**Kick-off: ceiling-mounted SCARA robot**

We are to build a small four-axis SCARA arm that hangs over the work. The buyer rents assembly cells to contract manufacturers by the month. Its robots move site often, get crashed by new programmers and must be back on hire the next day. It wants 200 a year at a middle price.

**Work**
- Carry 2 kg at 500 mm reach with 150 mm stroke; press parts in with 105 N.
- Reach inward to 50 mm from the first axis, and 110° to either side at full reach.
- Speeds: both arm joints 588°/s, lift 1,300 mm/s, tool rotation 1,667°/s. Repeat within ±0.05 mm.
- Two shifts a day, dry halls, 5 to 40 °C.

**Fit**
- The cell frame has four M8 threads on 166 × 190 mm and two 6 mm dowels on the lines 190 mm apart: one midway between its bolts, the other 20 mm behind midway.
- Room at the frame: 250 × 250 mm, mating plugs apart. With the tool raised, its tip hangs at most 600 mm below the frame.
- 25 kg at most.
- Grippers clamp on a 16 mm shaft over 25 mm. They need two 6 mm air tubes and 12 signal wires on the arm.
- The controller stands in its own cabinet on 220 V.

**Hard use**
- None of the robot's own cabling may show outside.
- Running either arm joint into its end of travel at full speed may cost a cheap part, not a drive.
- The tool must not drop when power fails. ISO 10218-1 applies.
- Wearing parts are changed, and the axes' zero points restored, with hand tools.

We are a precision machine builder. Special tooling has to pay back within one year's build, and one fitter assembles each robot.

**Design reasoning**

**What the arm has to bear**

1. **Load cases.** Pressing with 105 N at 500 mm tilts the shoulder by 52 N m. Hanging still, the arm tilts it the other way by about 48 N m (estimated 5.5 kg at 0.235 m, 7 kg at 0.37 m, 2 kg at 0.5 m). The worst case is a crash: 588°/s is 10.3 rad/s, and with an estimated 2.42 kg m², 0.68 of it from the drive's fast side, the stretched arm holds ½ × 2.42 × 10.27² = 128 J.

**Working right under the shoulder**

2. **The second arm passes under the first.** If the arms could not cross, the elbow would stop at about 145°. Links of 235 and 265 mm would then leave a dead circle of 153 mm radius. A column at the elbow lowers the second arm, so the elbow turns ±180° and the tool comes within 265 − 235 = 30 mm of the axis.

3. **Link lengths follow from packing.** Quill, two motors and the harness upright fill the second arm to 212 mm behind the quill. The column's foot has a radius of 48.5 mm, so 265 mm leaves 4.5 mm between them. The first arm takes the other 235 mm.

4. **Only the quill lifts.** Lifting the whole second arm would mean moving about 7 kg. The quill with its collar, washer and nut weighs about 0.35 kg.

**Hollow joints without backlash**

5. **Shoulder.** A planetary gearbox with 3 arcmin of play would move the tip 0.44 mm, so both arm joints get strain-wave reducers with crossed-roller bearings. With the flexspline held, 50:1 gives 51:1, and 5,000 rpm gives 588°/s.
   - A solid motor on the axis would block the cables. The 400 W motor stands 90 mm behind it and drives a hollow input shaft by a 36:36 belt.
   - It offers 1.27 × 51 = 65 N m before losses; the drivers hold the joint to the reducer's 39 N m rated and 98 N m peak.
   - At peak the belt pulls 98 / (51 × 0.7) / 0.0286 = 96 N, and 80 N a span keeps it taut.

6. **Elbow.** A 60 mm square motor measures 82 mm over its rounded corners and does not enter the column's 72 mm bore. A frameless 200 W motor does, and leaves its middle open. It gives 0.64 × 51 = 33 N m before losses, so the 24 N m rated needs 74% efficiency, still to be tested; peak is held to 56 N m.

7. **Column.** 6061 tube, 80 mm outside and 72 mm inside at its thinner end. Under 105 N at 265 mm it bends by 27,800 × 168 / (69,000 × 691,500) = 0.0001 rad, or 0.03 mm at the tip.

**One shaft that lifts and turns**

8. **Screw and spline on one 16 mm shaft.** Separate shafts would need a second guide beside the tool.
   - *Lift:* 100 W through a 28:28 belt on a 16 mm lead. Thrust is 0.32 × 2π / 0.016 = 126 N before losses, for 105 N. Speed is 5,000 / 60 × 16 = 1,333 mm/s.
   - *Roll:* 100 W, a 10:1 gearhead and 24:40 teeth, together 16.7:1, give 1,800°/s. The 15 N m peak pulls 470 N in the belt, hence 250 N a span. That loads the gearhead with 500 N of its permitted 780 N.
   - Roll alone would raise or lower the quill, so the controller turns the screw nut along with it.

**Crashes**

9. **Shoulder.** At 136°, 9° past its range, a steel post on the base meets the steel end plate of a urethane block in the first arm. I estimate 35 mm of squeeze and 9 kN. The block is renewed afterwards. A motor that pushes on adds up to 98 × 0.035 / 0.078 = 44 J, and loads the reducer with some 140 + 98 = 238 N m, over its momentary 186. A bigger block or a faster torque cut in the driver has to be worked out.

10. **Elbow.** A fixed stop cannot allow ±180° and a pass through the fold. A dog therefore takes a loose steel ring along, until the ring's tooth meets the end of a gap at ±220°. There is no buffer: the drivers' braking and the reducer's drag must absorb an estimated 35 J in the 40° before it. An arm driven on by a wrong zero gets no such braking, so the stop needs a replaceable urethane buffer in a layer of its own under the reducer: at the shoulder block's 128 J in 39 cm³, the 35 J alone take 11 cm³ a side, and the gap has only 4 × 11 × 26 mm free, about 1 cm³. Its size, with the motor still pushing, has to be worked out within the 600 − 539 = 61 mm that the tip has to spare.

11. **Lift.** Urethane pads stand 4 mm beyond each end of the stroke.

**Cables that twist inside**

12. The harness runs down an acetal tube in each arm joint. Each tube is held at both ends, clear of the fast shaft around it. The lines twist by 127° in 0.19 m and 180° in 0.285 m, or 670 and 630° a metre. I specify robot cable for 900.

**How the pieces are made at 200 a year**

- **Base:** sand-cast A356, then milled. A billet would weigh 208 × 200 × 149 mm × 2.7 = 16.7 kg, mostly chips. The cast walls taper by 1° inside.
- **First arm, tray, support plate, nut bracket:** milled 6061. No tool to pay for, and the bearing seats need the mill anyway.
- **Column, elbow flange, motor cap, encoder cover:** turned 6061.
- **Output flange, rotor shaft, stop collar:** turned C45. The stop ring and dog are milled C45.
- **End panels, lids, tube bridge, harness bracket, motor plates:** laser-cut sheet, bent where needed. Stainless closes the base's ends, where knocks would chip paint.
- **Second arm's cover:** injection-moulded ABS, 2.5 mm wall, 1° draft, opening straight upward. It is the main special tool.
- **Bought:** motors, reducers, screw-spline set, belts, motor pulleys, bearings, seals and connectors.

**Assembly and service**

1. Build the shoulder drive on its support plate and lower it onto dowels in the base. Add dog, motor, belt, cable tube and battery board.
2. Lay the buffer in the first arm and bolt the arm up from below.
3. Build the elbow drive on the bench, slide the column over it and bolt both under the arm.
4. In the tray, fit the spline nut, then the roll motor with its belt, nut bracket, quill and lift motor. Bolt the tray to the elbow.
5. Thread the harness, then close lids, cover and panels.

To change the roll belt, the roll motor comes out and the belt lifts past the nut bracket; the quill stays aligned. A 6 mm pin sets the shoulder's zero, a 6 mm key the elbow's, a straight edge the roll's and a depth gauge the lift's.

**Check against the brief**

- Reach, inner radius, side range: met; 500 mm, 30 mm for 50, 127° for 110°.
- Stroke: met, 150 mm.
- 2 kg and 105 N: to be tested. The thrust needs 84% efficiency, and the reducer makers must confirm the tilting moments.
- Speeds: arm joints reach 588°/s with no margin; roll is met with 1,800°/s. Lift is met with 1,333 mm/s, since the brief gives each axis its own speed; while the tool turns at full speed the adverse way, 1,333 − 74 = 1,259 mm/s are left.
- ±0.05 mm: to be tested.
- Frame pattern: 166 × 190 mm and the dowels' places are met, but both dowel holes are round; one must become a slot to allow for the frame's tolerance. Room: met, 208 × 222 mm of 250 × 250 over screw heads and sockets. Tip height: met, 539 mm of 600.
- Mass: working figure 18 kg, adding up nearer 20; under 25, to be weighed.
- Gripper shaft: met, 29 mm free for 25, though the ball grooves run on through it. Services: met, two air tubes and 16 wires.
- No outside cabling: met, since it runs inside base, arms and column. Plugs on the arm's panel must stay within 32 mm of it to pass under the first arm, and tool lines led into the quill limit the fold; a route that keeps the 50 mm inner reach is still to be found.
- Crash: shoulder missed if its motor pushes on, otherwise to be tested; the first arm's 7 mm wall behind the buffer is the weak spot, its stress still to be calculated. Elbow missed, since it depends on braking.
- Power failure: missed. The brake holds the screw nut, but the load still tries to turn the quill with about 23 N × 0.016 / 2π = 0.06 N m, which only the roll drive's friction resists. The roll motor must get a spring-applied brake too. One like the lift motor's, 32 mm long, would bring its top to 210 mm above the tray's underside, but the panel's lamp reaches down to 200 mm and the cover's roof is at 208 mm inside; how its height fits under the cover has to be worked out.
- ISO 10218-1: to be assessed with the controller, whose two-channel stop cuts motor power and closes the brake.
- Two shifts, 5 to 40 °C: to be tested, cable life first.
- Hand-tool service: zero setting and the roll belt's change are provided for, to be tried on the first robot. The shoulder's block sits partly under the base and the harness runs through the shoulder belt's loop, so a way to change both must be settled first.
- One fitter: to be tried, with a support for the 7 kg second arm.
- Price and tooling payback: not costed; the bought units, and the cover's mould against 200 covers made without one, need quotes.

The model below still has the bare elbow stop, the roll motor without a brake and two round frame holes. All hold up its release, as do the shoulder's crash and the change of its block and belt.

design.py (build123d, millimetres) builds the pieces and their assembly, and ends with product, the parts list, where each made piece names the folder of its shop programs. Its other words: bodies: what moves as one, the first standing still; joins: how the copies of a body hold; joints: a tree, each at 0 in the pose drawn; flexible: thin and springy; stops: copies that meet at the end of a range; couples: gears, screws, belts and cables; followers: pushed along until they touch; cables: drawn only; order: each copy with the way it comes from, and how far; show: about six seconds of the product at work; stands: false if it is held, hung or bolted down; mounted: what a wall, door or bench holds; hosted: borne by the machine named in part_of; pushed: stays until it is moved on; part_of: the larger machine; in_place: wound, tied or threaded where it sits; carries: the load of its use; yearly: how many are made in a year; spec: the ratings, loads, sizes and flows of such a product; drives: what moves each axis; tools: tool points with their payload; unit: two parts of one bought reducer or screw. Part 1 of 4:

FILE: design.py
"""Ceiling-mounted four-axis SCARA robot: reach 500, stroke 150, payload 2 kg."""

import functools
import math
from typing import NamedTuple

from build123d import *


# ---------------------------------------------------------------- kinds of sizes
class Holes(NamedTuple):
    """A pattern of holes that start in the face at z and run along way (-1: down)."""

    at: list
    z: float
    d: float
    depth: float
    way: int = -1
    kind: str = "plain"  # plain, reamed, tapped or countersunk
    through: bool = True
    sink: tuple = None  # diameter and depth of a counterbore or countersink


class Reducer(NamedTuple):
    """Hat-type strain-wave reducer with its crossed-roller bearing; z = 0 is the flexspline's brim."""

    d: float
    ring_h: float
    inner_d: float
    spline_h: float
    cup_d: float
    outer_pcd: float
    inner_pcd: float
    screw: int
    brim_o_ring: float
    spline_o_ring: float


class Servo(NamedTuple):
    """Flange-mounted AC servo motor; z = 0 is the flange, the shaft points down."""

    side: float
    length: float
    flange: float
    pilot: float
    pcd: float
    screw: int
    shaft_d: float
    shaft_l: float


class Teeth(NamedTuple):
    """Toothed rim for a 5GT timing belt."""

    count: int

    @property
    def d(self):
        return self.count * BELT_PITCH / math.pi - 2 * PITCH_LINE

    @property
    def pcd(self):
        """The circle on which the grooves' round bottoms are centred."""
        return self.d - 2 * GROOVE_DEPTH + GROOVE_D


class Pulley(NamedTuple):
    """Driven pulley: a flange under its teeth, a pilot bore up to the seat, and a web with a recess over it."""

    teeth: Teeth
    low: float
    top: float
    pilot: float
    seat: float
    web: float
    bore: float
    recess: float


class Driver(NamedTuple):
    """Flanged and keyed pulley, flush with the end of its shaft; levels are from the motor's flange."""

    teeth: Teeth
    servo: Servo
    low: float
    high: float
    hub: float
    hub_end: float
    set_z: float
    set_screw: tuple


class Socket(NamedTuple):
    """Round connector with a square flange, and its contacts as (circle, count)."""

    at: tuple
    d: float
    flange: float
    pitch: float
    contacts: tuple
    male: bool


class Lane(NamedTuple):
    """A cable or tube of the harness: its y in the clamps, its seat in the shoulder tube, and its levels over and under that tube."""

    d: float
    lane: float
    seat: tuple
    arch: float
    low: float


class Tag(NamedTuple):
    """Ring terminal with an upright barrel."""

    screw: int
    d: float
    reach: float
    barrel: float
    high: float


def ring(pcd, count, start=0, centre=(0, 0)):
    turns = [math.radians(start + 360 * k / count) for k in range(count)]
    return [(centre[0] + pcd / 2 * math.cos(t), centre[1] + pcd / 2 * math.sin(t)) for t in turns]


def both(*places):
    """Each place and its mirror image across the arm's middle plane."""
    return [(x, side * y) for x, y in places for side in (1, -1)]


def shifted(places, x):
    return [(a + x, b) for a, b in places]


PITCH = {3: 0.5, 4: 0.7, 5: 0.8, 6: 1.0, 8: 1.25}
CLEAR = {3: 3.4, 4: 4.5, 5: 5.5, 6: 6.6, 8: 9.0}
HEAD = {3: 5.5, 4: 7, 5: 8.5, 6: 10, 8: 13}
KEY = {3: 2.5, 4: 3, 5: 4, 6: 5, 8: 6}
M3_SINK, M4_SINK = (6.8, 1.7), (9.1, 2.3)  # for ISO 10642
PLAY = 0.04  # off each spigot's diameter
K5_OVER, G6_OVER = 0.01, 0.02  # on a journal that an inner ring is pressed on; on a seat that an outer ring slides in
RUBBER_OVER = 0.3  # on the diameter of a rubber part that is pushed into a bore
LEAD_IN, BEVEL = 0.5, 1  # chamfers: at fits; on the outer edges of the base's and the column's flanges
# Of a pair of dowels, the first locates the piece in a reamed hole; the second only clocks it, in a slot that points at the first.
DOWEL_SLOT, DOWEL_DEPTH = (1, 4.02), 7  # the slot's travel and width, for a dowel ISO 2338 4 m6

# ---------------------------------------------------------------- links
ARM1, ARM2 = 235, 265
CEILING = 568
BASE_H, NECK, ARM1_H, COLUMN_H = 149, 11, 56, 168
BASE_Z = CEILING - BASE_H
ARM1_Z = BASE_Z - NECK - ARM1_H
COLUMN_Z = ARM1_Z - COLUMN_H
SHOULDER_Z = BASE_Z + 11  # brim of the shoulder reducer
ELBOW_FACE = 13
ELBOW_Z = COLUMN_Z - ELBOW_FACE  # brim of the elbow reducer
TRAY_Z = ARM1_Z - 256
SHOULDER_RANGE, ELBOW_RANGE, ROLL_RANGE = 127, 180, 360
STROKE, LEAD = 150, 16
RISE, OVERTRAVEL = 33, 4  # from the quill as it stands to its upper stop; from each end of the stroke to its stop
DROP = RISE - STROKE - 2 * OVERTRAVEL  # the lower stop
# Zero marks, for setting the encoders again after a flat cell or a new belt. Shoulder: a pin 6 h6 x 100 goes up through the first arm into the base.
# Elbow: a key 6 x 8 lies in the slots of the flange's dog and the tray's boss. Roll: a straight edge on the quill's flat touches the same pin in the tray.
# Lift: by depth gauge, the quill's tip stands at QUILL_TIP under the tray.
ZERO_D, ZERO_SLOT = 6, 2.5  # the pin and the key's width; the depth of each slot
SHOULDER_ZERO, ROLL_ZERO_X = [(-44, 45)], 163

# ---------------------------------------------------------------- bought units
SIZE_25 = Reducer(110, 18, 85, 13, 62, 102, 76, 4, 84, 65)
SIZE_20 = Reducer(90, 14, 70, 11, 50, 82, 62, 3, 68, 53)
BRIM, RATIO = 3, 50
O_RING, O_GROOVE = 1.5, (2.0, 1.15)
SERVO_400 = Servo(60, 68, 7, 50, 70, 5, 14, 30)
SERVO_100 = Servo(40, 52, 5, 30, 46, 4, 8, 25)
GEARHEAD, GEAR_RATIO = Servo(42, 60, 8, 35, 50, 4, 13, 26), 10
ENCODER_L, BRAKE_L = 20, 32
SHAFT_KEYS = {8: (3, 1.2, 14), 13: (5, 2, 16), 14: (5, 2, 20)}  # DIN 6885: width, height above the shaft, length
B6808, B6806 = (40, 52, 7), (30, 42, 7)
SHOULDER_SEAL, MOTOR_SEAL, OUTPUT_SEAL = (40, 47, 4), (35, 42, 4), (30, 37, 4)
SPRING_ROOM, SPRING_T, SPRING_WALL, SPRING_BITE = 2, 0.5, 2.1, 0.2  # wave springs, 3.5 high when free
BELT_PITCH, PITCH_LINE, BELT_BACK = 5, 0.57, 1.5  # 5GT
GROOVE_D, GROOVE_DEPTH, TIP_R = 3, 1.93, 0.55
RIM, RIM_T = 2.3, 1  # a pulley's flange: height over the teeth, thickness
SHOULDER_TEETH, LIFT_TEETH, ROLL_TEETH, PINION_TEETH = Teeth(36), Teeth(28), Teeth(40), Teeth(24)
SHOULDER_MOTOR_X = 90  # belt 360 long
LIFT_X = 75  # belt 290 long
ROLL_X = 124.4  # belt 410 long
TAKE_UP = 4  # length of the tensioning slots

# sheet gauges
COVER_T, LID_T, PLATE_T, THICK_T, HEAVY_T, BUFFER_T = 1.52, 1.9, 3.04, 4.76, 6.35, 15.88

# ---------------------------------------------------------------- base: origin on the shoulder axis, in its underside
BASE_FRONT, BASE_REAR = -64, 136
BASE_MID, BASE_L = (BASE_FRONT + BASE_REAR) / 2, BASE_REAR - BASE_FRONT
FLANGE_Y, FLANGE_T = 104, 14
WALL_OUT, WALL_IN, BASE_R, FLANGE_R = 85.5, 73, 12, 3
DRAFT = math.tan(math.radians(1))  # of the walls' cast insides
BASE_FLOOR, BASE_PAD, BASE_PAD_Y = 11.5, 9, 63  # the floor is cast level, so that the walls feed it, and the drive's pad is milled into it
TOP_STEP = 4
TOP_SEAT = BASE_H - TOP_STEP - LID_T
CEILING_HOLES = Holes(both((BASE_MID - 83, 95), (BASE_MID + 83, 95)), BASE_H, CLEAR[8], FLANGE_T)
CEILING_BOLTS = [CEILING_HOLES.at[0], CEILING_HOLES.at[3]]
CEILING_DOWELS = Holes([(BASE_MID, 95), (BASE_MID + 20, -95)], BASE_H, 6, 9, kind="reamed", through=False)  # they fit one way round only
TOP_SCREWS = Holes(both((BASE_MID - 70, 77.5), (BASE_MID + 70, 77.5)), TOP_SEAT, 3, 8, kind="tapped", through=False)
TOP_EAR = (14, 82)  # width and reach of the top plate's ears
END_SCREWS = [(side * 78.5, z) for z in (16, 77, 138) for side in (1, -1)]
END_THREAD = 10
SUPPORT_BOLTS, SUPPORT_DOWELS = both((-52, 52), (52, 52)), [(-54, 38), (54, -38)]
SUPPORT_DOWEL_SEAT = 3.98  # these two dowels hang in through holes, so an undersize reamer makes them tight
RISER_Y, RISER_PITCH = 42, 40
RISER_SIZE = (56, 12, 36.5)
RISER_BOLTS = both((-RISER_PITCH / 2, RISER_Y), (RISER_PITCH / 2, RISER_Y))
# The shoulder's dog stands through a bored hole in the floor, which takes its load; the two screws only keep it upright.
DOG_X, DOG_D, DOG_DROP = 78, 18, NECK - 1
DOG_FLANGE, DOG_PITCH = (26, 52, 8), 38
BASE_EARTHS = [(x, -56) for x in (72, 88, 104)]
BASE_HOLES = [
    CEILING_HOLES, CEILING_DOWELS, TOP_SCREWS,
    Holes(SUPPORT_BOLTS, 0, 6, BASE_PAD, 1, "tapped"),
    Holes(SUPPORT_DOWELS, 0, SUPPORT_DOWEL_SEAT, BASE_PAD, 1, "reamed"),
    Holes(shifted(RISER_BOLTS, SHOULDER_MOTOR_X), 0, 5, BASE_PAD, 1, "tapped"),
    Holes(both((DOG_X, DOG_PITCH / 2)), 0, 6, BASE_PAD, 1, "tapped"),
    Holes(BASE_EARTHS, 0, 4, BASE_PAD, 1, "tapped"),
    Holes(SHOULDER_ZERO, 0, ZERO_D, BASE_PAD, 1, "reamed"),
]
# rear panel: x across it, y up. The two round connectors differ in shell, poles and gender, so that neither cable fits the other's.
POWER = Socket((-50, 116), 28, 36, 28, ((18, 11), (9, 5), (0, 1)), True)
SIGNAL = Socket((-50, 76), 24, 32, 25, ((15, 12), (8, 6), (0, 1)), False)
SOCKET_BACK, POWER_PLUG_L = 18, 24
BASE_DSUB, BASE_AIR, PANEL_EARTH = (61, 105), [(44, 132), (44, 114)], (-56, 36)
DSUB_PITCH, DSUB_BODY, DSUB_CUT, DSUB_HOLE = 33.3, (27.5, 10.7), (28.3, 11.5), 3.2  # D-sub shell size A
DSUB_BACK, USER_PLUG_L = 10, 14
PORT_D, PORT_BACK = 12, 20
CLINCH_D = 4.2  # shank of an M3 self-clinching nut
JACK_POST, NUT_H = (4.8, 6, 4), 2.4  # a post's body, stud and thread; ISO 4032 M3
M4_TAG, M3_TAG = Tag(4, 8, 8, 4, 9), Tag(3, 6, 6.5, 3.4, 7)
TAG_T, WASHER_T = 0.8, 0.8  # earth tag; serrated washer as it is drawn down

# ---------------------------------------------------------------- shoulder drive: z from the reducer's brim
SUPPORT_SIDE, SUPPORT_R = 122, 9
SUPPORT_LOW, SUPPORT_TOP = BASE_Z + BASE_PAD - SHOULDER_Z, 14
# Both input shafts: the inner rings are pressed on, the outer rings slide, and a wave spring over the upper one takes up the stack and the heat.
INPUT_SEAT, SHOULDER_LIP = B6808[1] + G6_OVER, 44
SPRING_FLOOR = B6808[2] + SPRING_ROOM
UPPER_SEAL_DEPTH, SHOULDER_SEAL_DEPTH = SPRING_FLOOR + SHOULDER_SEAL[2], B6808[2] + SHOULDER_SEAL[2] + 0.5
BRIDGE_POSTS, BRIDGE_Z = both((0, 40), (34, 40)), SUPPORT_TOP + 22
BRIDGE_X, BRIDGE_BEND, BRIDGE_H, BRIDGE_CLAMP = 55, 7.5, 66, 58  # the upright: its back, inner radius, height, and height of its clamp
SUPPORT_HOLES = [
    Holes(ring(SIZE_25.outer_pcd, 12), SUPPORT_TOP, CLEAR[4], SUPPORT_TOP, sink=(8, 6)),
    Holes(SUPPORT_BOLTS, SUPPORT_TOP, CLEAR[6], SUPPORT_TOP - SUPPORT_LOW, sink=(11, 5)),
    Holes(BRIDGE_POSTS, SUPPORT_TOP, 4, 8.5, kind="tapped", through=False),
    Holes(SUPPORT_DOWELS[:1], SUPPORT_LOW, 4, DOWEL_DEPTH, 1, "reamed", False),
]
INPUT_BORE, INPUT_TOP, INPUT_PCD = 29, 17, 34.5
SHOULDER_BELT_Z, WIDE_BELT, NARROW_BELT = 17, 15, 9
SHOULDER_PULLEY = Pulley(SHOULDER_TEETH, 15, 33, B6808[0], INPUT_TOP, INPUT_TOP + 5, INPUT_BORE, 42)
SHOULDER_PULLEY_HOLES = Holes(ring(INPUT_PCD, 6), SHOULDER_PULLEY.web, CLEAR[3], SHOULDER_PULLEY.web - INPUT_TOP)
SHOULDER_PLATE, SHOULDER_MOTOR_Z = (64, 98), SUPPORT_LOW + RISER_SIZE[2] + HEAVY_T
BRIDGE_TOP = BRIDGE_Z + THICK_T
TUBE_D, TUBE_BORE, TUBE_END, TUBE_FLANGE = 27, 24, -52.5, 4
SHOULDER_TUBE = [(TUBE_BORE, TUBE_END, 0.8), (TUBE_D, TUBE_END, 0.4), (TUBE_D, BRIDGE_TOP), (44, BRIDGE_TOP), (44, BRIDGE_TOP + TUBE_FLANGE, LEAD_IN), (TUBE_BORE, BRIDGE_TOP + TUBE_FLANGE, 1.5)]
TUBE_SCREWS = Holes(ring(36, 2, 90), BRIDGE_TOP + TUBE_FLANGE, CLEAR[3], TUBE_FLANGE)
BOARD_T, BOARD_LIFT = 1.6, 6
BASE_BOARD, BASE_BOARD_X = (44, 84), -39
BASE_BOARD_HOLES = both((-18, 38), (18, 38))
CELL_X = -12
CELL_PEGS = [(CELL_X + side * 6, side * 23.2) for side in (1, -1)]  # rivet holes of an AA cell holder

# ---------------------------------------------------------------- first arm: origin on the shoulder axis, in its underside
ARM1_R, SHOULDER_R, ELBOW_R, ARM1_BLEND, ARM1_WALL = 52, 60, 54, 30, 6
LID_SEAT, LOW_SEAT, LID_GAP = 2, 3.1, 0.25
SPLINE_SEAT = SHOULDER_Z - ARM1_Z - BRIM - 1 - SIZE_25.ring_h - SIZE_25.spline_h
ARM1_BEARING = SPLINE_SEAT - 1 - B6808[2]
ARM1_ROOF, ARM1_FLOOR, ARM1_PAD = 28, 10, 15
ARM1_LID_END, ARM1_ROOM_END, ARM1_PAD_END, CHANNEL_END, CHANNEL_W = -95, -110, -144, -124, 58
SHOULDER_ROOM, COLUMN_WAY = 44, 60
# A boss under the roof centres the shoulder tube's lower end, and keeps it off the input shaft.
TUBE_RUN, TUBE_BOSS, TUBE_BOSS_LOW, TUBE_BOSS_TOP = TUBE_D + 0.4, 48, ARM1_ROOF - 2, ARM1_ROOF + 1
TOP_LID_SCREWS = [(-ARM1 - 46, 0)] + both((-ARM1 + 11, 46), (-160, 46), (ARM1_ROOM_END + 4, 38))
LOW_LID_SCREWS = [(48, 0)] + both((0, 48), (CHANNEL_END + 14, 34))
COLUMN_D, COLUMN_BORE, COLUMN_HEAD, COLUMN_FOOT = 80, 72, 92, 97
COLUMN_HEAD_H, COLUMN_FOOT_H, COLUMN_PILOT = 12, 8, 3
COLUMN_PCD, FOOT_PCD = 83, 86.5
CLAMP_X, CLAMP_PITCH = ARM1_PAD_END + 7, 60
CLAMP_SIZE, SQUEEZE = (68, 10, 15), 0.4
CLAMP_WAYS = [(-27, 27, 2.5), (-24.2, 23.8, 4), (-24.2, 19.2, 5), (-7.7, 19.2, 6), (-7.7, -0.7, 6.5)]  # from, to, and the cables' diameter
ARM_EARTHS = both((CHANNEL_END, 37))
# The shoulder's buffer: a block of urethane lies across the arm in a pocket, bonded between two steel plates whose tongues run under the lid.
# At 136 degrees the dog meets one plate, and the other leans on the pocket's end. At full speed and load the arm brings 128 J, which the block's 39 cm3
# take in 35 mm, at 45 % squeeze and 9 kN; pocket, neck and base keep it straight. The reducer slows only its input side (0.68 of 2.42 kg m2),
# and at 70 % efficiency bears 140 N m of its momentary 186. The block is renewed after such a crash.
BUFFER_X, BUFFER_W, BUFFER_L = -74, 30, 82  # its free length, 1.5 more than its room
BUFFER_PLATE, TONGUE = (36, 20), (8, 8)  # length and height
POCKET_L, POCKET_FLOOR, POCKET_PLAY, RELIEF_D = 90, 45.5, 0.4, 3.5  # the pocket's sides guide the plates
BUFFER_Z = (POCKET_FLOOR + ARM1_H + NECK) / 2  # midway between the pocket's floor and the base
SHOULDER_STOP = 180 - math.degrees(math.asin((POCKET_L + DOG_D) / 2 / DOG_X))
ZERO_FIT = 16  # the reamed length of the zero pin's hole
JOINER_X, JOINER_Y, JOINER_L, JOINER_PITCH, JOINER_EAR = -176, 31, 14, 18, 1.5  # the elbow's two connectors
STATOR_JOINER, ENCODER_JOINER = (10, 10), (12, 7)  # width and height
JOINER_SCREWS = both((JOINER_X, JOINER_Y - JOINER_PITCH / 2), (JOINER_X, JOINER_Y + JOINER_PITCH / 2))
ARM1_HOLES = [
    Holes(ring(SIZE_25.inner_pcd, 12), SPLINE_SEAT, CLEAR[4], SPLINE_SEAT - ARM1_ROOF),
    Holes(TOP_LID_SCREWS, ARM1_H - LID_SEAT, 3, 8, kind="tapped", through=False),
    Holes(SHOULDER_ZERO, ARM1_H, ZERO_D, ZERO_FIT + 1, kind="reamed"),
    Holes(SHOULDER_ZERO, 0, ZERO_D + 1, ARM1_H - ZERO_FIT, 1, through=False),
    Holes(ring(COLUMN_PCD, 8, 22.5, (-ARM1, 0)), COLUMN_PILOT, CLEAR[4], ARM1_FLOOR - COLUMN_PILOT, 1),
    Holes([(-ARM1 + COLUMN_PCD / 2, 0)], COLUMN_PILOT, 4.1, ARM1_FLOOR - COLUMN_PILOT, 1),
    Holes(LOW_LID_SCREWS, LOW_SEAT, 3, 8, 1, "tapped", False),
    Holes(ARM_EARTHS, ARM1_PAD, 4, 7.6, kind="tapped", through=False),
    Holes(JOINER_SCREWS, ARM1_FLOOR, 3, 5.5, kind="tapped", through=False),
]
CLAMP_HOLES = Holes(both((CLAMP_X, CLAMP_PITCH / 2)), ARM1_PAD, 3, 7, kind="tapped", through=False)

# ---------------------------------------------------------------- column: origin in its foot
COLUMN_TOP, COLUMN_STEP = COLUMN_H + COLUMN_PILOT, 80  # the bore narrows above the motor can
COLUMN = [
    (COLUMN_BORE, 0, LEAD_IN), (COLUMN_FOOT, 0), (COLUMN_FOOT, COLUMN_FOOT_H, BEVEL), (COLUMN_D, COLUMN_FOOT_H), (COLUMN_D, COLUMN_H - COLUMN_HEAD_H),
    (COLUMN_HEAD - PLAY, COLUMN_H - COLUMN_HEAD_H, BEVEL), (COLUMN_HEAD - PLAY, COLUMN_TOP, LEAD_IN), (COLUMN_BORE - 2, COLUMN_TOP, 1),
    (COLUMN_BORE - 2, COLUMN_STEP + 2), (COLUMN_BORE, COLUMN_STEP),
]
FOOT_SCREWS = ring(FOOT_PCD, 12, 15)
COLUMN_HOLES = [
    Holes(FOOT_SCREWS, 0, CLEAR[3], COLUMN_FOOT_H, 1),
    Holes(ring(COLUMN_PCD, 8, 22.5), COLUMN_TOP, 4, 10.2, kind="tapped", through=False),
    Holes([(COLUMN_PCD / 2, 0)], COLUMN_TOP, 4, 7, kind="reamed", through=False),
    Holes(FOOT_SCREWS, COLUMN_TOP, 3.3, COLUMN_PILOT + COLUMN_HEAD_H),  # a straight driver reaches the foot screws through these
]

# ---------------------------------------------------------------- elbow drive: z from the reducer's brim
CAN_D, CAN_TOP, CAN_PCD = 71, 54, 65.5
STATOR_D, STATOR_BORE, STATOR_Z, STACK, END_TURNS, WINDING_D = 60, 40, 17, 26, 6, 55
WINDING_ROOM, WINDING_AIR = 58.5, 3  # the bore round the lower end turns; the air under and over the winding
SHRINK_FIT, STATOR_SCREW_Z = 0.08, STATOR_Z + STACK / 2  # the can is heated to take the stator, and still grips it 80 K warmer
ROTOR_BORE, ROTOR_Z, ROTOR_L = 32, 15, 30
CAN_FLOOR, MOTOR_SEAL_DEPTH = STATOR_Z - END_TURNS - WINDING_AIR, 5
# The elbow's stop slides, since the range passes the folded position. A dog on the flange's skirt meets the stop ring's lug 22 degrees before the fold, and takes
# the ring along until its tooth reaches the end of a gap in the output flange's rim. The stop bears 240 N m, four times the drive's peak. In the 40 degrees
# between range and stop, the drivers' dynamic brake and the reducer's drag (50 N m) take the 35 J of an arm that coasts from full speed.
ELBOW_STOP, LUG_ANGLE, TOOTH_ANGLE = 220, 22, 14
RING_TRAVEL = ELBOW_STOP - 180 + LUG_ANGLE
SKIRT, SKIRT_DOG_W, SKIRT_DOG_END = -6, 25, -26  # the dog stands behind the elbow
ELBOW_FLANGE = [
    (SIZE_20.d, SKIRT + LEAD_IN), (SIZE_20.d + 2 * LEAD_IN, SKIRT), (SIZE_20.d + 2 * LEAD_IN, SKIRT_DOG_END), (COLUMN_FOOT, SKIRT_DOG_END),
    (COLUMN_FOOT, ELBOW_FACE), (COLUMN_BORE - PLAY, ELBOW_FACE), (COLUMN_BORE - PLAY, 16.5), (CAN_D, 17.5), (CAN_D, CAN_TOP, LEAD_IN),
    (STATOR_D, CAN_TOP, LEAD_IN), (STATOR_D, STATOR_Z), (WINDING_ROOM, STATOR_Z), (WINDING_ROOM, CAN_FLOOR), (38, CAN_FLOOR), (38, MOTOR_SEAL_DEPTH),
    (MOTOR_SEAL[1], MOTOR_SEAL_DEPTH), (MOTOR_SEAL[1], 0, LEAD_IN), (SIZE_20.d, 0),
]
CAN_SCREWS = ring(CAN_PCD, 4, 45)
# The stator's earth core ends on the rim of the can that holds the stator. Its tag lies in a window of the motor cap, and the wire rises through cap and cover.
EARTH_TURN = 2 * math.degrees(math.asin(M3_TAG.reach / CAN_PCD))
EARTH_WAY, CAN_EARTH = ring(CAN_PCD, 1, 180), ring(CAN_PCD, 1, 180 + EARTH_TURN)
TAG_WINDOW, TAG_WINDOW_Y, TAG_WINDOW_TOP = (14, 16), -3.5, CAN_TOP + M3_TAG.high + 1.5
ELBOW_FLANGE_HOLES = [
    Holes(ring(SIZE_20.outer_pcd, 12), ELBOW_FACE, CLEAR[3], ELBOW_FACE, sink=(6, 4)),
    Holes(FOOT_SCREWS, ELBOW_FACE, 3, 9.2, kind="tapped", through=False),
    Holes(CAN_SCREWS + CAN_EARTH, CAN_TOP, 3, 11.2, kind="tapped", through=False),
]
CAM_Z, CAM_H, CAM_D = -28, 8, 35.5  # the cam lies inside the wave generator's flexible bearing
HUB_D, HUB_BORE, HUB_LOW, HUB_TOP = 42, 33, -18, -8
CAM_KEY, CAM_KEY_SEAT = (3, 8), 1.8  # DIN 6885 3 x 3 x 8
CAM_KEY_Z = (HUB_LOW + HUB_TOP) / 2
OUTPUT_BEARING, CAP_LOW, CAP_BEARING, CAP_FLOOR, CAP_TOP = -37, STATOR_Z + STACK + END_TURNS + WINDING_AIR, 54, 65, 82
SHAFT_BORE, SHAFT_LOW, SHAFT_TOP = 26, -41, 78
JOURNAL, SHAFT_END, ROTOR_SEAT = B6806[0] + K5_OVER, B6806[0] - PLAY, B6806[1] + G6_OVER
ROTOR_SHAFT = [
    (SHAFT_BORE, SHAFT_LOW, 0.3), (SHAFT_END, SHAFT_LOW, LEAD_IN), (SHAFT_END, OUTPUT_BEARING), (JOURNAL, OUTPUT_BEARING), (JOURNAL, HUB_LOW), (HUB_BORE, HUB_LOW, LEAD_IN),
    (HUB_BORE, HUB_TOP, LEAD_IN), (MOTOR_SEAL[0], HUB_TOP), (MOTOR_SEAL[0], ROTOR_Z, LEAD_IN), (ROTOR_BORE - PLAY, ROTOR_Z), (ROTOR_BORE - PLAY, CAP_BEARING), (JOURNAL, CAP_BEARING),
    (JOURNAL, CAP_BEARING + B6806[2]), (SHAFT_END, CAP_BEARING + B6806[2]), (SHAFT_END, SHAFT_TOP, LEAD_IN), (SHAFT_BORE, SHAFT_TOP, 0.3),
]
SEAL_TRACKS = (SHAFT_LOW, 8)  # the length that is hardened for the two lip seals
CAP_SPRING = CAP_BEARING + B6806[2] + SPRING_ROOM
MOTOR_CAP = [
    (ROTOR_SEAT, CAP_LOW, LEAD_IN), (STATOR_D - PLAY, CAP_LOW, LEAD_IN), (STATOR_D - PLAY, CAN_TOP), (CAN_D, CAN_TOP), (CAN_D, CAP_TOP, LEAD_IN), (STATOR_D, CAP_TOP, LEAD_IN),
    (STATOR_D, CAP_FLOOR), (37, CAP_FLOOR), (37, CAP_SPRING), (ROTOR_SEAT, CAP_SPRING),
]
LEAD_R, LEAD_HOLE, LINER_D, GROMMET_D = 25.5, 5.5, 6.5, 7
STATOR_LEAD, RING_LEAD = (0, -LEAD_R), (0, LEAD_R)
RING_D, RING_SCREWS, RING_EAR, RING_H = 45, ring(51.5, 2), 2, 5
DISC_HUB, DISC_SCREW_Z, DISC_ACCESS = 38, 75.5, 4
MOTOR_CAP_HOLES = [
    Holes(CAN_SCREWS + EARTH_WAY, CAP_TOP, CLEAR[3], CAP_TOP - CAN_TOP),
    Holes([STATOR_LEAD], CAP_FLOOR, LINER_D, CAP_FLOOR - CAP_LOW),
    Holes(RING_SCREWS, CAP_FLOOR, 3, 7.5, kind="tapped", through=False),
]
LID_LOW, LID_TOP = CAP_TOP - 2, CAP_TOP + 4
# The elbow tube is turned all over. The encoder cover centres its top and the output flange its lower end, so that it stays 0.5 or more off the rotor shaft.
GUIDE_D, GUIDE_BORE, GUIDE_FLANGE, GUIDE_LOW, GUIDE_TOP = 24.5, 21.5, 40, -46, LID_TOP + TUBE_FLANGE
GUIDE_SEAT, GUIDE_RUN = GUIDE_D + 0.2, GUIDE_D + 0.4  # warm, the acetal grows by 0.15
ELBOW_TUBE = [(GUIDE_BORE, GUIDE_LOW, 0.8), (GUIDE_D, GUIDE_LOW, 0.4), (GUIDE_D, LID_TOP), (GUIDE_FLANGE, LID_TOP), (GUIDE_FLANGE, GUIDE_TOP, LEAD_IN), (GUIDE_BORE, GUIDE_TOP, 1.5)]
GUIDE_SCREWS = Holes(ring(32, 2), GUIDE_TOP, CLEAR[3], TUBE_FLANGE)
ENCODER_COVER = [(GUIDE_SEAT, LID_LOW), (STATOR_D - PLAY, LID_LOW, LEAD_IN), (STATOR_D - PLAY, CAP_TOP), (CAN_D, CAP_TOP), (CAN_D, LID_TOP, LEAD_IN), (GUIDE_SEAT, LID_TOP, LEAD_IN)]
ENCODER_COVER_HOLES = [
    Holes(CAN_SCREWS + EARTH_WAY, LID_TOP, CLEAR[3], LID_TOP - CAP_TOP),
    Holes([STATOR_LEAD, RING_LEAD], LID_TOP, GROMMET_D, LID_TOP - LID_LOW),
    Holes(GUIDE_SCREWS.at, LID_TOP, 3, LID_TOP - LID_LOW, kind="tapped"),
]
OUTPUT_D, OUTPUT_HUB, OUTPUT_FACE, OUTPUT_PCD = 88, 50, -40, 79
HUB_END, SEAL_FLOOR, OUTPUT_SINK = -45, -42, 7.2
TRACK_D, TRACK_LOW, TRACK_TOP = 79, -28.5, -17.5  # the rim on which the greased stop ring turns
RING_PLAY, RING_ROOT = 0.2, 1.6  # on the ring's diameter; the radius at the roots of its lug and tooth
SPLINE_FACE = -BRIM - 1 - SIZE_20.ring_h - SIZE_20.spline_h
OUTPUT_FLANGE = [
    (GUIDE_RUN, HUB_END), (OUTPUT_HUB, HUB_END, LEAD_IN), (OUTPUT_HUB, OUTPUT_FACE), (OUTPUT_D - PLAY, OUTPUT_FACE, LEAD_IN), (OUTPUT_D - PLAY, TRACK_LOW), (TRACK_D - RING_PLAY, TRACK_LOW),
    (TRACK_D - RING_PLAY, TRACK_TOP, LEAD_IN), (SIZE_20.inner_d, TRACK_TOP, LEAD_IN), (SIZE_20.inner_d, SPLINE_FACE), (ROTOR_SEAT, SPLINE_FACE, LEAD_IN), (ROTOR_SEAT, OUTPUT_BEARING),
    (OUTPUT_SEAL[1], OUTPUT_BEARING, 0.3), (OUTPUT_SEAL[1], SEAL_FLOOR), (GUIDE_RUN, SEAL_FLOOR, LEAD_IN),
]
OUTPUT_HOLES = [
    Holes(ring(SIZE_20.inner_pcd, 12), OUTPUT_FACE, CLEAR[3], SPLINE_FACE - OUTPUT_FACE, 1, sink=(6, OUTPUT_SINK)),
    Holes(ring(OUTPUT_PCD, 8, 22.5), OUTPUT_FACE, 4, 6.5, 1, "tapped", False),
    Holes([(OUTPUT_PCD / 2, 0)], OUTPUT_FACE, 4, 7, 1, "reamed", False),
]

# ---------------------------------------------------------------- second arm: origin on the quill's axis, in the tray's underside
NOSE_R, REAR_X, REAR_Y, REAR_R = 40, 212, 48, 18
SEAM, BOSS_H, BOSS_R, WAIST_Y = 34, 46, 51, 40
COVER_WALL, COVER_GAP, COVER_DRAFT = 2.5, 0.3, 1
NECK_X, NECK_Y, NECK_BLEND, NECK_SCREWS = REAR_X + 1, 30, 12, both((218, 24))  # the boss's top runs on to the cover
LIP, NUT_SEAT = 41, 9
NUT_D, NUT_FLANGE, NUT_FLANGE_T, NUT_PCD, NUT_HUB = 48, 64, 6, 56, 36  # rotary nuts of a 1616 screw-spline
OUTPUT_SEAT = ELBOW_Z + OUTPUT_FACE - TRAY_Z
ELBOW_ROOM, ELBOW_ROOF, DUCT_ROOF, DUCT_W, DUCT_END, RISE_END = 32, 27, 22, 46, 180, 207
# The roll belt goes in before the nut bracket, whose one foot stands inside it. Once the gear motor is out, a slack belt (3.4 thick) lifts straight out
# between the bracket's deck and the tray's wall, and over lift motor and quill: the screw-spline keeps its alignment.
FOOT_FRONT, DECK_END, FOOT_W, DECK_LOW, DECK_TOP = 38, 91, 28, 47, 55
DECK_NOSE, DECK_W, DECK_R, BELT_WAY = NUT_FLANGE / 2, 70, 4, 3.7
DECK_SCREWS, DECK_DOWELS = both((48, 9), (81, 9)), [(44, 0), (85, 0)]
PLATE_SLOTS, GEAR_SLOTS = both((-10, 30), (10, 30)), both((-5, 32), (15, 32))
SLOT_WASHER = (4.3, 9, 0.8)  # ISO 7089 M4, on the gearhead plate's slots
BRACKET_SCREWS, TRAY_EARTH = both((172, 36.5), (184, 36.5)), (158, 31)
ELBOW_LID_SCREWS = [(ARM2 + 39, 0)] + both((ARM2, 39), (203, 28))
TRAY_SCREW_SEAT = 24
QUILL_D, QUILL_BORE, QUILL_TIP, QUILL_L = 16, 10, -96, 312  # tool end 16 h7
TOOL_FLAT, TOOL_FLAT_L = QUILL_D / 2 - 1, 20  # from the axis, and from the tip
TRAY_HOLES = [
    Holes(ring(NUT_PCD, 6), 0, 4, NUT_SEAT, 1, "tapped"),
    Holes(DECK_SCREWS + shifted(GEAR_SLOTS, ROLL_X) + BRACKET_SCREWS + [TRAY_EARTH], LIP, 4, 12.5, kind="tapped", through=False),
    Holes(DECK_DOWELS, LIP, 4, 7, kind="reamed", through=False),
    Holes(NECK_SCREWS, BOSS_H, 3, 7.5, kind="tapped", through=False),
    Holes(ring(OUTPUT_PCD, 8, 22.5, (ARM2, 0)), LOW_SEAT, CLEAR[4], OUTPUT_SEAT - LOW_SEAT, 1, sink=(8, TRAY_SCREW_SEAT - LOW_SEAT)),
    Holes([(ARM2 + OUTPUT_PCD / 2, 0)], OUTPUT_SEAT, 4.1, 7, through=False),
    Holes(ELBOW_LID_SCREWS, LOW_SEAT, 3, 8, 1, "tapped", False),
    Holes([(ROLL_ZERO_X, TOOL_FLAT - ZERO_D / 2)], 0, ZERO_D, 18, 1, "reamed", False),
]
DECK_BORE = NUT_D + 0.3  # the screw nut floats in it: the quill centres it on the spline nut before its screws are tightened
DECK_HOLES = [
    Holes(ring(NUT_PCD, 6) + shifted(PLATE_SLOTS, LIFT_X), DECK_TOP, 4, DECK_TOP - DECK_LOW, kind="tapped"),
    Holes(DECK_SCREWS, DECK_TOP, CLEAR[4], DECK_TOP - LIP),
    Holes(DECK_DOWELS[:1], LIP, 4, DOWEL_DEPTH, 1, "reamed", False),
]
SLEEVE_D, SLEEVE_END, SPLINE_TOP, SPLINE_PCD = 31, -21, 25, 30
SCREW_NUT_LOW, SCREW_NUT_TOP, SCREW_PCD, NUT_WEB = 31, 71, 26, 4
ROLL_PULLEY, ROLL_BELT_Z = Pulley(ROLL_TEETH, 20.5, 38, NUT_HUB, SPLINE_TOP, SPLINE_TOP + NUT_WEB, 18, 44), 22
ROLL_PULLEY_HOLES = Holes(ring(SPLINE_PCD, 6, 30), ROLL_PULLEY.web, CLEAR[4], NUT_WEB, kind="countersunk", sink=M4_SINK)
LIFT_PULLEY, LIFT_BELT_Z = Pulley(LIFT_TEETH, 67, 78.5, NUT_HUB, SCREW_NUT_TOP, SCREW_NUT_TOP + NUT_WEB, 17, 35), 68.5
LIFT_PULLEY_HOLES = Holes(ring(SCREW_PCD, 6), LIFT_PULLEY.web, CLEAR[3], NUT_WEB, kind="countersunk", sink=M3_SINK)
LIFT_SEAT, MOTOR_PLATE = DECK_TOP + 32, (42, 74)
GEAR_FRONT, GEAR_REAR, GEAR_W, GEAR_T = -29, 23, 76, 5  # the gearhead's plate, from the gearhead's axis
UPSTAND, JACK_Y, JACK_Z = (6, 62, 15), 25.5, 10
BRACKET_X, BRACKET_BEND, BRACKET_W = 198, 3, CLAMP_SIZE[0]  # the upright's front face
BRACKET_TOE, BRACKET_FOOT_W, BRACKET_STEP, BRACKET_NOTCH = 166, 82, LIP + 14, LIP + 10
BRACKET_WINDOW, BRACKET_CLAMP = (44, 78, 118), 66  # width, lower and upper edge; height of the clamp
ARM_BOARD, ARM_BOARD_Z = (40, 66), 143
ARM_BOARD_HOLES = both((-16, 29), (16, 29))

# quill and collars
GROOVE_R, SPLINE_ANGLES = 1.2, (20, 140, 260)
COLLAR_D, COLLAR_H, COLLAR_SLIT, COLLAR_SCREW_X, COLLAR_SEAT, COLLAR_SINK = 30, 9, 1.2, 11.3, 4, 7.4
COLLAR = [(QUILL_D, 0, 0.3), (COLLAR_D, 0, LEAD_IN), (COLLAR_D, COLLAR_H, LEAD_IN), (QUILL_D, COLLAR_H, 0.3)]
COLLAR_TURN = -49
PAD_BORE, PAD_D, PAD_T = 17, 30, 4  # urethane washers at both stops
COLLAR_Z = SLEEVE_END - PAD_T - RISE - COLLAR_H
# At the lower stop the pad spins with the lift pulley, in whose recess it sits. It meets a washer that two flats key to the quill, so that its drag
# (2 N m at stall, 34 in a hit at full speed) goes into the quill and the nut over the washer bears thrust only.
STOP_WASHER_Z, END_FLATS, WASHER_PLAY = LIFT_PULLEY.web + PAD_T - DROP, 13, 0.2
STOP_NUT, STOP_NUT_Z = (15, 25, 5), STOP_WASHER_Z + HEAVY_T  # KM2 on the quill's threaded end

# cover: heights from the tray's underside
ROOF, ROOF_R = 211, 6
ROOF_CURVE = [(118, ROOF), (80, 208.5), (40, 199), (20, 190), (0, 176), (-20, 154), (-44, 113)]
TURRET_TOP, TURRET_R, TURRET_HOLE = 241, 19.5, 29
TURRET_FOOT = (8, 37, 120)  # centre, radius and height of the cone's section inside the cover
TURRET_BLEND, TURRET_EDGE = 5, 2
BOSS_D, BRACKET_TOP = 8.4, ROOF - 6.5  # the roof's bosses stand on the harness bracket
PANEL_X, PANEL, PANEL_WINDOW = 159, (72, 64), (57, 45)
PANEL_SCREWS = both((-31, 27), (31, 27))
PANEL_DSUB, PANEL_BUTTON, PANEL_LAMP, LAMP_D = (21, 0), (1, -13.5), (-18, -10), 6
PANEL_AIR = [(4, 3), (-8, 14)]


# ---------------------------------------------------------------- helpers
UP = (Align.CENTER, Align.CENTER, Align.MIN)
DOWN = (Align.CENTER, Align.CENTER, Align.MAX)


def corners(profile):
    """(radius, z) round a turned section whose rows are (diameter, z) or (diameter, z, chamfer)."""
    places, out = [(row[0] / 2, row[1]) for row in profile], []
    for k, (row, here) in enumerate(zip(profile, places)):
        if len(row) == 2:
            out.append(here)
            continue
        for other in (places[k - 1], places[(k + 1) % len(places)]):
            share = row[2] / math.dist(here, other)
            out.append((here[0] + (other[0] - here[0]) * share, here[1] + (other[1] - here[1]) * share))
    return out


def section(profile):
    with BuildSketch(Plane.XZ) as sketch:
        with BuildLine():
            Polyline(*corners(profile), close=True)
        make_face()
    return sketch.sketch


def band(bore, d, low, high):
    return [(bore, low), (d, low), (d, high), (bore, high)]


def wrap(*circles):
    """The outline of a string drawn round circles (x, y, radius), given anticlockwise."""
    normals = []
    for (x, y, r), (u, v, s) in zip(circles, circles[1:] + circles[:1]):
        normals.append(math.atan2(v - y, u - x) - math.acos((r - s) / math.hypot(u - x, v - y)))
    on = lambda c, t: (c[0] + c[2] * math.cos(t), c[1] + c[2] * math.sin(t))
    with BuildSketch() as sketch:
        with BuildLine():
            for k, circle in enumerate(circles):
                come, go = normals[k - 1], normals[k]
                ThreePointArc(on(circle, come), on(circle, come + (go - come) % math.tau / 2), on(circle, go))
                Line(on(circle, go), on(circles[(k + 1) % len(circles)], go))
        make_face()
    return sketch.sketch


def sharp(sketch):
    """The corners of a sketch, without the points where its edges run on smoothly."""
    found = []
    for vertex in sketch.vertices():
        here = Vector(vertex)
        ways = [e.tangent_at(t) for e in sketch.edges() for t in (0, 1) if (e.position_at(t) - here).length < 1e-5]
        if len(ways) == 2 and abs(ways[0].dot(ways[1])) < 0.999:
            found.append(vertex)
    return found


def level(sketch, z):
    return Pos(0, 0, z) * sketch


def pocket(sketch, low, high):
    extrude(level(sketch, low), amount=high - low, dir=(0, 0, 1), mode=Mode.SUBTRACT)


def drill(*patterns):
    for h in patterns:
        align = UP if h.way > 0 else DOWN
        with Locations(*[(x, y, h.z) for x, y in h.at]):
            Cylinder(h.d / 2, h.depth, align=align, mode=Mode.SUBTRACT)
            if h.kind == "tapped" and not h.through:
                Cylinder(round(h.d - PITCH[h.d], 1) / 2, h.depth + 3 * PITCH[h.d], align=align, mode=Mode.SUBTRACT)
            if h.kind == "countersunk":
                Cone(*(h.sink[0] / 2, h.d / 2)[::h.way], h.sink[1], align=align, mode=Mode.SUBTRACT)
            elif h.sink:
                Cylinder(h.sink[0] / 2, h.sink[1], align=align, mode=Mode.SUBTRACT)


def bore(d, low, high, x=0):
    with Locations((x, 0, low)):
        Cylinder(d / 2, high - low, align=UP, mode=Mode.SUBTRACT)


def lead_in(d, z, way, x=0):
    """Chamfers the mouth, at z, of a bore that runs along way."""
    with Locations(Location((x, 0, z), (0 if way > 0 else 180, 0, 0))):
        Cone(d / 2 + LEAD_IN, d / 2, LEAD_IN, align=UP, mode=Mode.SUBTRACT)


def dowel_slot(first, second):
    with BuildSketch() as sketch:
        with Locations(second):
            SlotCenterToCenter(*DOWEL_SLOT, rotation=math.degrees(math.atan2(second[1] - first[1], second[0] - first[0])))
    return sketch.sketch


def toothed(teeth):
    """The rim of a 5GT pulley: round-bottomed grooves that flare into rounded tips."""
    with BuildSketch() as sketch:
        Circle(teeth.d / 2)
        with PolarLocations(teeth.pcd / 2, teeth.count):
            Circle(GROOVE_D / 2, mode=Mode.SUBTRACT)
        fillet(sketch.vertices(), TIP_R)
    return sketch.sketch


def make_pulley(p, holes):
    with BuildPart() as pulley:
        extrude(level(toothed(p.teeth), p.low), amount=p.top - p.low, dir=(0, 0, 1))
        with Locations((0, 0, p.low)):
            Cylinder(p.teeth.d / 2 + RIM, RIM_T, align=UP)
        bore(p.pilot, p.low, p.seat)
        bore(p.bore, p.seat, p.web)
        bore(p.recess, p.web, p.top)
        lead_in(p.pilot, p.low, 1)
        drill(holes)
    return pulley.part


def bent(thickness, radius, *outside):
    """A strip on Plane.XZ with right-angled bends, all to the left, given by the corners of its outer face."""
    places = [Vector(p) for p in outside]
    lefts = [(b - a).normalized().rotate(Axis.Z, 90) * thickness for a, b in zip(places, places[1:])]
    inside = [p + sum(lefts[max(k - 1, 0):k + 1], Vector()) for k, p in enumerate(places)]
    with BuildSketch(Plane.XZ) as sketch:
        with BuildLine():
            Polyline(*places, *reversed(inside), close=True)
        make_face()
        for row, r in ((inside, radius), (places, radius + thickness)):
            fillet([v for v in sketch.vertices() if any((Vector(v) - p).length < 0.01 for p in row[1:-1])], r)
    return sketch.sketch


def radial(z):
    """A place on the axis whose own z points outward, along +x."""
    return Location((0, 0, z), (0, 90, 0))


def hexagon(across):
    with BuildSketch() as sketch:
        RegularPolygon(across / 2, 6, major_radius=False)
    return sketch.sketch


# ---------------------------------------------------------------- base
def inside_y(z):
    return WALL_IN - (BASE_H - z) * DRAFT


def base_section():
    """Across the base, x as the robot's y: a U with a flange on each wall."""
    under = BASE_H - FLANGE_T
    half = [(WALL_OUT, 0), (WALL_OUT, under), (FLANGE_Y, under), (FLANGE_Y, BASE_H), (WALL_IN, BASE_H), (inside_y(BASE_FLOOR), BASE_FLOOR), (BASE_PAD_Y, BASE_FLOOR), (BASE_PAD_Y, BASE_PAD)]
    with BuildSketch() as sketch:
        Polygon(*half, *[(-y, z) for y, z in reversed(half)], align=None)
        for (y, z), radius in ((half[0], BASE_R), (half[1], FLANGE_R), (half[5], 6)):
            fillet([v for v in sketch.vertices() if math.dist((abs(v.X), v.Y), (y, z)) < 0.01], radius)
    return sketch.sketch


def top_ears(play):
    with BuildSketch() as sketch:
        with Locations(*[(x, 0) for x, y in TOP_SCREWS.at if y > 0]):
            RectangleRounded(TOP_EAR[0] + 2 * play, 2 * TOP_EAR[1] + 2 * play, 5 + play)
    return sketch.sketch


def make_base():
    with BuildPart() as base:
        extrude(Plane.YZ.offset(BASE_FRONT) * base_section(), amount=BASE_L, dir=(1, 0, 0))
        chamfer([e for e in base.edges() if abs(e.center().Y) > FLANGE_Y - 0.01 and e.center().Z < BASE_H - 0.01], BEVEL)
        pocket(top_ears(LID_GAP), TOP_SEAT, BASE_H)
        bore(SIZE_25.d + 1, 0, BASE_PAD)
        bore(DOG_D, 0, BASE_PAD, DOG_X)
        drill(*BASE_HOLES)
        for x, way in ((BASE_FRONT, 1), (BASE_REAR, -1)):
            with Locations(Plane.YZ.offset(x)), Locations(*END_SCREWS):
                Cylinder(2, END_THREAD, align=UP if way > 0 else DOWN, mode=Mode.SUBTRACT)
                Cylinder(1.65, END_THREAD + 3 * PITCH[4], align=UP if way > 0 else DOWN, mode=Mode.SUBTRACT)
    return base.part


def end_plan():
    top, inset = BASE_H - TOP_STEP, 0.5
    with BuildSketch() as sketch:
        Polygon((WALL_OUT - inset, inset), (WALL_OUT - inset, top), (inset - WALL_OUT, top), (inset - WALL_OUT, inset), align=None)
        fillet(sketch.vertices().group_by(Axis.Y)[0], BASE_R - inset)
        fillet(sketch.vertices().group_by(Axis.Y)[-1], 3)
        with Locations(*END_SCREWS):
            Circle(CLEAR[4] / 2, mode=Mode.SUBTRACT)
    return sketch.sketch


def make_front_cover():
    with BuildPart() as cover:
        extrude(end_plan(), amount=COVER_T, dir=(0, 0, 1))
    return cover.part


SOCKET_SCREWS = [(s.at[0] + a, s.at[1] + b) for s in (POWER, SIGNAL) for a, b in both((s.pitch / 2, s.pitch / 2), (-s.pitch / 2, s.pitch / 2))]
dsub_screws = lambda x, y: [(x, y + DSUB_PITCH / 2), (x, y - DSUB_PITCH / 2)]


def dsub_opening(at):
    with BuildSketch() as sketch:
        with Locations(at):
            RectangleRounded(DSUB_CUT[1], DSUB_CUT[0], 2)
            SlotCenterToCenter(DSUB_PITCH, DSUB_HOLE, rotation=90)
    return sketch.sketch


def rear_plan():
    with BuildSketch() as sketch:
        add(end_plan())
        for s in (POWER, SIGNAL):
            with Locations(s.at):
                Circle(s.d / 2 + 0.25, mode=Mode.SUBTRACT)
        with Locations(*SOCKET_SCREWS):
            Circle(CLINCH_D / 2, mode=Mode.SUBTRACT)
        with Locations(PANEL_EARTH):
            Circle(2, mode=Mode.SUBTRACT)
        with Locations(*BASE_AIR):
            Circle(PORT_D / 2 + 0.25, mode=Mode.SUBTRACT)
        add(dsub_opening(BASE_DSUB), mode=Mode.SUBTRACT)
    return sketch.sketch


def make_rear_panel():
    with BuildPart() as panel:
        extrude(rear_plan(), amount=COVER_T, dir=(0, 0, 1))
    return panel.part


def top_plan():
    with BuildSketch() as sketch:
        with Locations((BASE_MID, 0)):
            Rectangle(BASE_L - 2 * LID_GAP, 2 * WALL_IN - 2)
        add(top_ears(0))
        with Locations(*TOP_SCREWS.at):
            Circle(CLEAR[3] / 2, mode=Mode.SUBTRACT)
    return sketch.sketch

def make_top_plate():
    with BuildPart() as plate:
        extrude(top_plan(), amount=LID_T, dir=(0, 0, 1))
    return plate.part


DOG_HOLES = Holes(both((0, DOG_PITCH / 2)), 0, CLEAR[6], DOG_FLANGE[2], 1)
DOG_TIP = -BASE_PAD - DOG_DROP


def dog_plan():
    with BuildSketch() as sketch:
        RectangleRounded(*DOG_FLANGE[:2], 3)
    return sketch.sketch


def make_stop_dog():
    with BuildPart() as dog:
        extrude(dog_plan(), amount=DOG_FLANGE[2])
        Cylinder((DOG_D - PLAY) / 2, -DOG_TIP, align=DOWN)
        chamfer(dog.edges().sort_by(Axis.Z)[0], LEAD_IN)
        drill(DOG_HOLES)
    return dog.part


# ---------------------------------------------------------------- shoulder drive
def support_plan():
    with BuildSketch() as sketch:
        RectangleRounded(SUPPORT_SIDE, SUPPORT_SIDE, SUPPORT_R)
    return sketch.sketch


def make_support_plate():
    with BuildPart() as plate:
        extrude(level(support_plan(), SUPPORT_LOW), amount=SUPPORT_TOP - SUPPORT_LOW)
        bore(SIZE_25.d, SUPPORT_LOW, 0)
        bore(INPUT_SEAT, 0, SPRING_FLOOR)
        bore(SHOULDER_SEAL[1], 0, UPPER_SEAL_DEPTH)
        bore(SHOULDER_LIP, 0, SUPPORT_TOP)
        lead_in(SIZE_25.d, SUPPORT_LOW, 1)
        lead_in(INPUT_SEAT, 0, 1)
        drill(*SUPPORT_HOLES)
        pocket(dowel_slot(*SUPPORT_DOWELS), SUPPORT_LOW, SUPPORT_LOW + DOWEL_DEPTH)
    return plate.part


def make_shoulder_pulley():
    return make_pulley(SHOULDER_PULLEY, SHOULDER_PULLEY_HOLES)


RISER_HOLES = Holes(ring(RISER_PITCH, 2), RISER_SIZE[2], CLEAR[5], RISER_SIZE[2])


def riser_plan():
    with BuildSketch() as sketch:
        RectangleRounded(*RISER_SIZE[:2], 2)
    return sketch.sketch


def make_motor_riser():
    with BuildPart() as riser:
        extrude(riser_plan(), amount=RISER_SIZE[2])
        drill(RISER_HOLES)
    return riser.part


def motor_screws(servo):
    return ring(servo.pcd, 4 if servo.side > SERVO_100.side else 2, 135)


SHOULDER_PLATE_THREADS = Holes(motor_screws(SERVO_400), HEAVY_T, SERVO_400.screw, HEAVY_T, kind="tapped")


def shoulder_plate_plan():
    with BuildSketch() as sketch:
        RectangleRounded(*SHOULDER_PLATE, 4)
        Circle(SERVO_400.pilot / 2 + 0.15, mode=Mode.SUBTRACT)  # pilot of a 60 mm servo flange
        with Locations(*RISER_BOLTS):  # the motor is drawn back in these slots until the belt has 80 N a span
            SlotCenterToCenter(TAKE_UP, CLEAR[5], mode=Mode.SUBTRACT)
    return sketch.sketch


def make_shoulder_motor_plate():
    with BuildPart() as plate:
        extrude(shoulder_plate_plan(), amount=HEAVY_T)
        drill(SHOULDER_PLATE_THREADS)
    return plate.part


BRIDGE_THREADS = Holes(TUBE_SCREWS.at + shifted(BASE_BOARD_HOLES, BASE_BOARD_X), THICK_T, 3, THICK_T, kind="tapped")


BRIDGE_FRONT, BRIDGE_ROOT, BRIDGE_W = -62, BRIDGE_X - THICK_T - BRIDGE_BEND, 94
BRIDGE_CLAMP_THREADS = [(side * CLAMP_PITCH / 2, BRIDGE_CLAMP) for side in (1, -1)]  # in the upright, as (y, z)


def bridge_plan():
    with BuildSketch() as sketch:
        with Locations(((BRIDGE_FRONT + BRIDGE_ROOT) / 2, 0)):
            RectangleRounded(BRIDGE_ROOT - BRIDGE_FRONT, BRIDGE_W, 5)
        Circle(TUBE_D / 2 + 0.15, mode=Mode.SUBTRACT)
        with Locations((BASE_BOARD_X, 0)):
            RectangleRounded(28, 60, 5, mode=Mode.SUBTRACT)
        with Locations(*BRIDGE_POSTS):
            Circle(CLEAR[4] / 2, mode=Mode.SUBTRACT)
    return sketch.sketch


def make_tube_bridge():
    with BuildPart() as bridge:
        extrude(bridge_plan(), amount=THICK_T)
        extrude(bent(THICK_T, BRIDGE_BEND, (BRIDGE_ROOT - 1, 0), (BRIDGE_X, 0), (BRIDGE_X, BRIDGE_H)), amount=CLAMP_SIZE[0] / 2, both=True)
        drill(BRIDGE_THREADS)
        with Locations(Plane.YZ.offset(BRIDGE_X)), Locations(*BRIDGE_CLAMP_THREADS):
            Cylinder(1.5, THICK_T, align=DOWN, mode=Mode.SUBTRACT)
    return bridge.part


def make_shoulder_tube():
    with BuildPart() as tube:
        revolve(section(SHOULDER_TUBE), Axis.Z)
        drill(TUBE_SCREWS)
    return tube.part


def make_board(size, holes, pegs=()):
    with BuildPart() as board:
        with BuildSketch():
            Rectangle(*size)
            with Locations(*holes):
                Circle(1.6, mode=Mode.SUBTRACT)
            for place in pegs:
                with Locations(place):
                    Circle(1.32, mode=Mode.SUBTRACT)
        extrude(amount=BOARD_T)
    return board.part


def make_battery_board():
    return make_board(BASE_BOARD, BASE_BOARD_HOLES, CELL_PEGS)


def make_arm_board():
    return make_board(ARM_BOARD, ARM_BOARD_HOLES)


# ---------------------------------------------------------------- first arm
def arm1_plan():
    with BuildSketch() as sketch:
        with Locations((-ARM1 / 2, 0)):
            Rectangle(ARM1, 2 * ARM1_R)
        Circle(SHOULDER_R)
        with Locations((-ARM1, 0)):
            Circle(ELBOW_R)
        fillet(sharp(sketch), ARM1_BLEND)
    return sketch.sketch


def arm1_top(inset, end, corner):
    """The arm's outline drawn in by inset, from the elbow to x = end."""
    half = ARM1_R - inset
    return wrap((-ARM1, 0, half), (end - corner, corner - half, corner), (end - corner, half - corner, corner))


def arm1_lid_seat(play=0):
    return arm1_top(2 + play, ARM1_LID_END - play, 7 - play)


def arm1_room(end=ARM1_ROOM_END):
    with BuildSketch() as sketch:
        add(arm1_top(ARM1_WALL, end, 7))
        with Locations(*[(x, y) for x, y in TOP_LID_SCREWS if x < end]):
            Circle(4, mode=Mode.SUBTRACT)
        fillet(sharp(sketch), 6.5)
    return sketch.sketch


def keyhole(x, radius, end, width, corner):
    """A round room at x with a channel that runs to the left of it."""
    with BuildSketch() as sketch:
        with Locations((x, 0)):
            Circle(radius)
        with Locations(((x + end) / 2, 0)):
            RectangleRounded(x - end, width, corner)
        fillet([v for v in sharp(sketch) if v.X < x - 1], 8)
    return sketch.sketch


def shoulder_room():
    return keyhole(0, SHOULDER_ROOM, CHANNEL_END, CHANNEL_W, 7)


def shoulder_lid_seat(play=0):
    return keyhole(0, SHOULDER_ROOM + 9 - play, CHANNEL_END - 4 + play, CHANNEL_W + 20 - 2 * play, 7 - play)


def buffer_room():
    width, sunk = BUFFER_PLATE[0] + TONGUE[0] + POCKET_PLAY, 2 / 3 * RELIEF_D
    with BuildSketch() as sketch:
        with Locations((BUFFER_X - TONGUE[0] / 2, 0)):
            Rectangle(width, POCKET_L)
            with GridLocations(width - sunk, POCKET_L - sunk, 2, 2):  # reliefs for the plates' corners
                Circle(RELIEF_D / 2)
    return sketch.sketch


def make_first_arm():
    with BuildPart() as arm:
        extrude(arm1_plan(), amount=ARM1_H)
        pocket(arm1_lid_seat(), ARM1_H - LID_SEAT, ARM1_H)
        pocket(arm1_room(), ARM1_PAD, ARM1_H)
        pocket(arm1_room(ARM1_PAD_END), ARM1_FLOOR, ARM1_H)
        pocket(buffer_room(), POCKET_FLOOR, ARM1_H)
        pocket(shoulder_lid_seat(), 0, LOW_SEAT)
        pocket(shoulder_room(), 0, ARM1_ROOF)
        with Locations((0, 0, TUBE_BOSS_LOW)):
            Cylinder(TUBE_BOSS / 2, ARM1_ROOF - TUBE_BOSS_LOW, align=UP)
        bore(SIZE_25.inner_d, SPLINE_SEAT, ARM1_H)
        bore(INPUT_SEAT, ARM1_BEARING, SPLINE_SEAT)
        bore(SHOULDER_SEAL[1], ARM1_BEARING + B6808[2] - SHOULDER_SEAL_DEPTH, SPLINE_SEAT)
        bore(SHOULDER_LIP, TUBE_BOSS_TOP, SPLINE_SEAT)
        bore(TUBE_RUN, TUBE_BOSS_LOW, TUBE_BOSS_TOP)
        bore(COLUMN_HEAD, 0, COLUMN_PILOT, -ARM1)
        bore(COLUMN_WAY, 0, ARM1_FLOOR, -ARM1)
        lead_in(SIZE_25.inner_d, ARM1_H, -1)
        lead_in(INPUT_SEAT, SPLINE_SEAT, -1)
        lead_in(TUBE_RUN, TUBE_BOSS_TOP, -1)
        lead_in(COLUMN_HEAD, 0, 1, -ARM1)
        drill(*ARM1_HOLES, CLAMP_HOLES)
    return arm.part


def buffer_plan():
    with BuildSketch() as sketch:
        Rectangle(BUFFER_W, BUFFER_L)
    return sketch.sketch


def make_buffer():  # polyurethane rubber, 90 Shore A
    with BuildPart() as buffer:
        extrude(buffer_plan(), amount=BUFFER_T)
    return buffer.part


def buffer_plate_plan():
    with BuildSketch() as sketch:
        Rectangle(*BUFFER_PLATE, align=(Align.CENTER, Align.MIN))
        with Locations((-BUFFER_PLATE[0] / 2, 0)):
            Rectangle(*TONGUE, align=(Align.MAX, Align.MIN))
        fillet(sharp(sketch), 1)
    return sketch.sketch


def make_buffer_plate():
    with BuildPart() as plate:
        extrude(buffer_plate_plan(), amount=THICK_T)
    return plate.part


def arm_lid_plan():
    with BuildSketch() as sketch:
        add(arm1_lid_seat(LID_GAP))
        with Locations(*TOP_LID_SCREWS):
            Circle(CLEAR[3] / 2, mode=Mode.SUBTRACT)
    return sketch.sketch


def make_arm_lid():
    with BuildPart() as lid:
        extrude(arm_lid_plan(), amount=LID_T)
    return lid.part
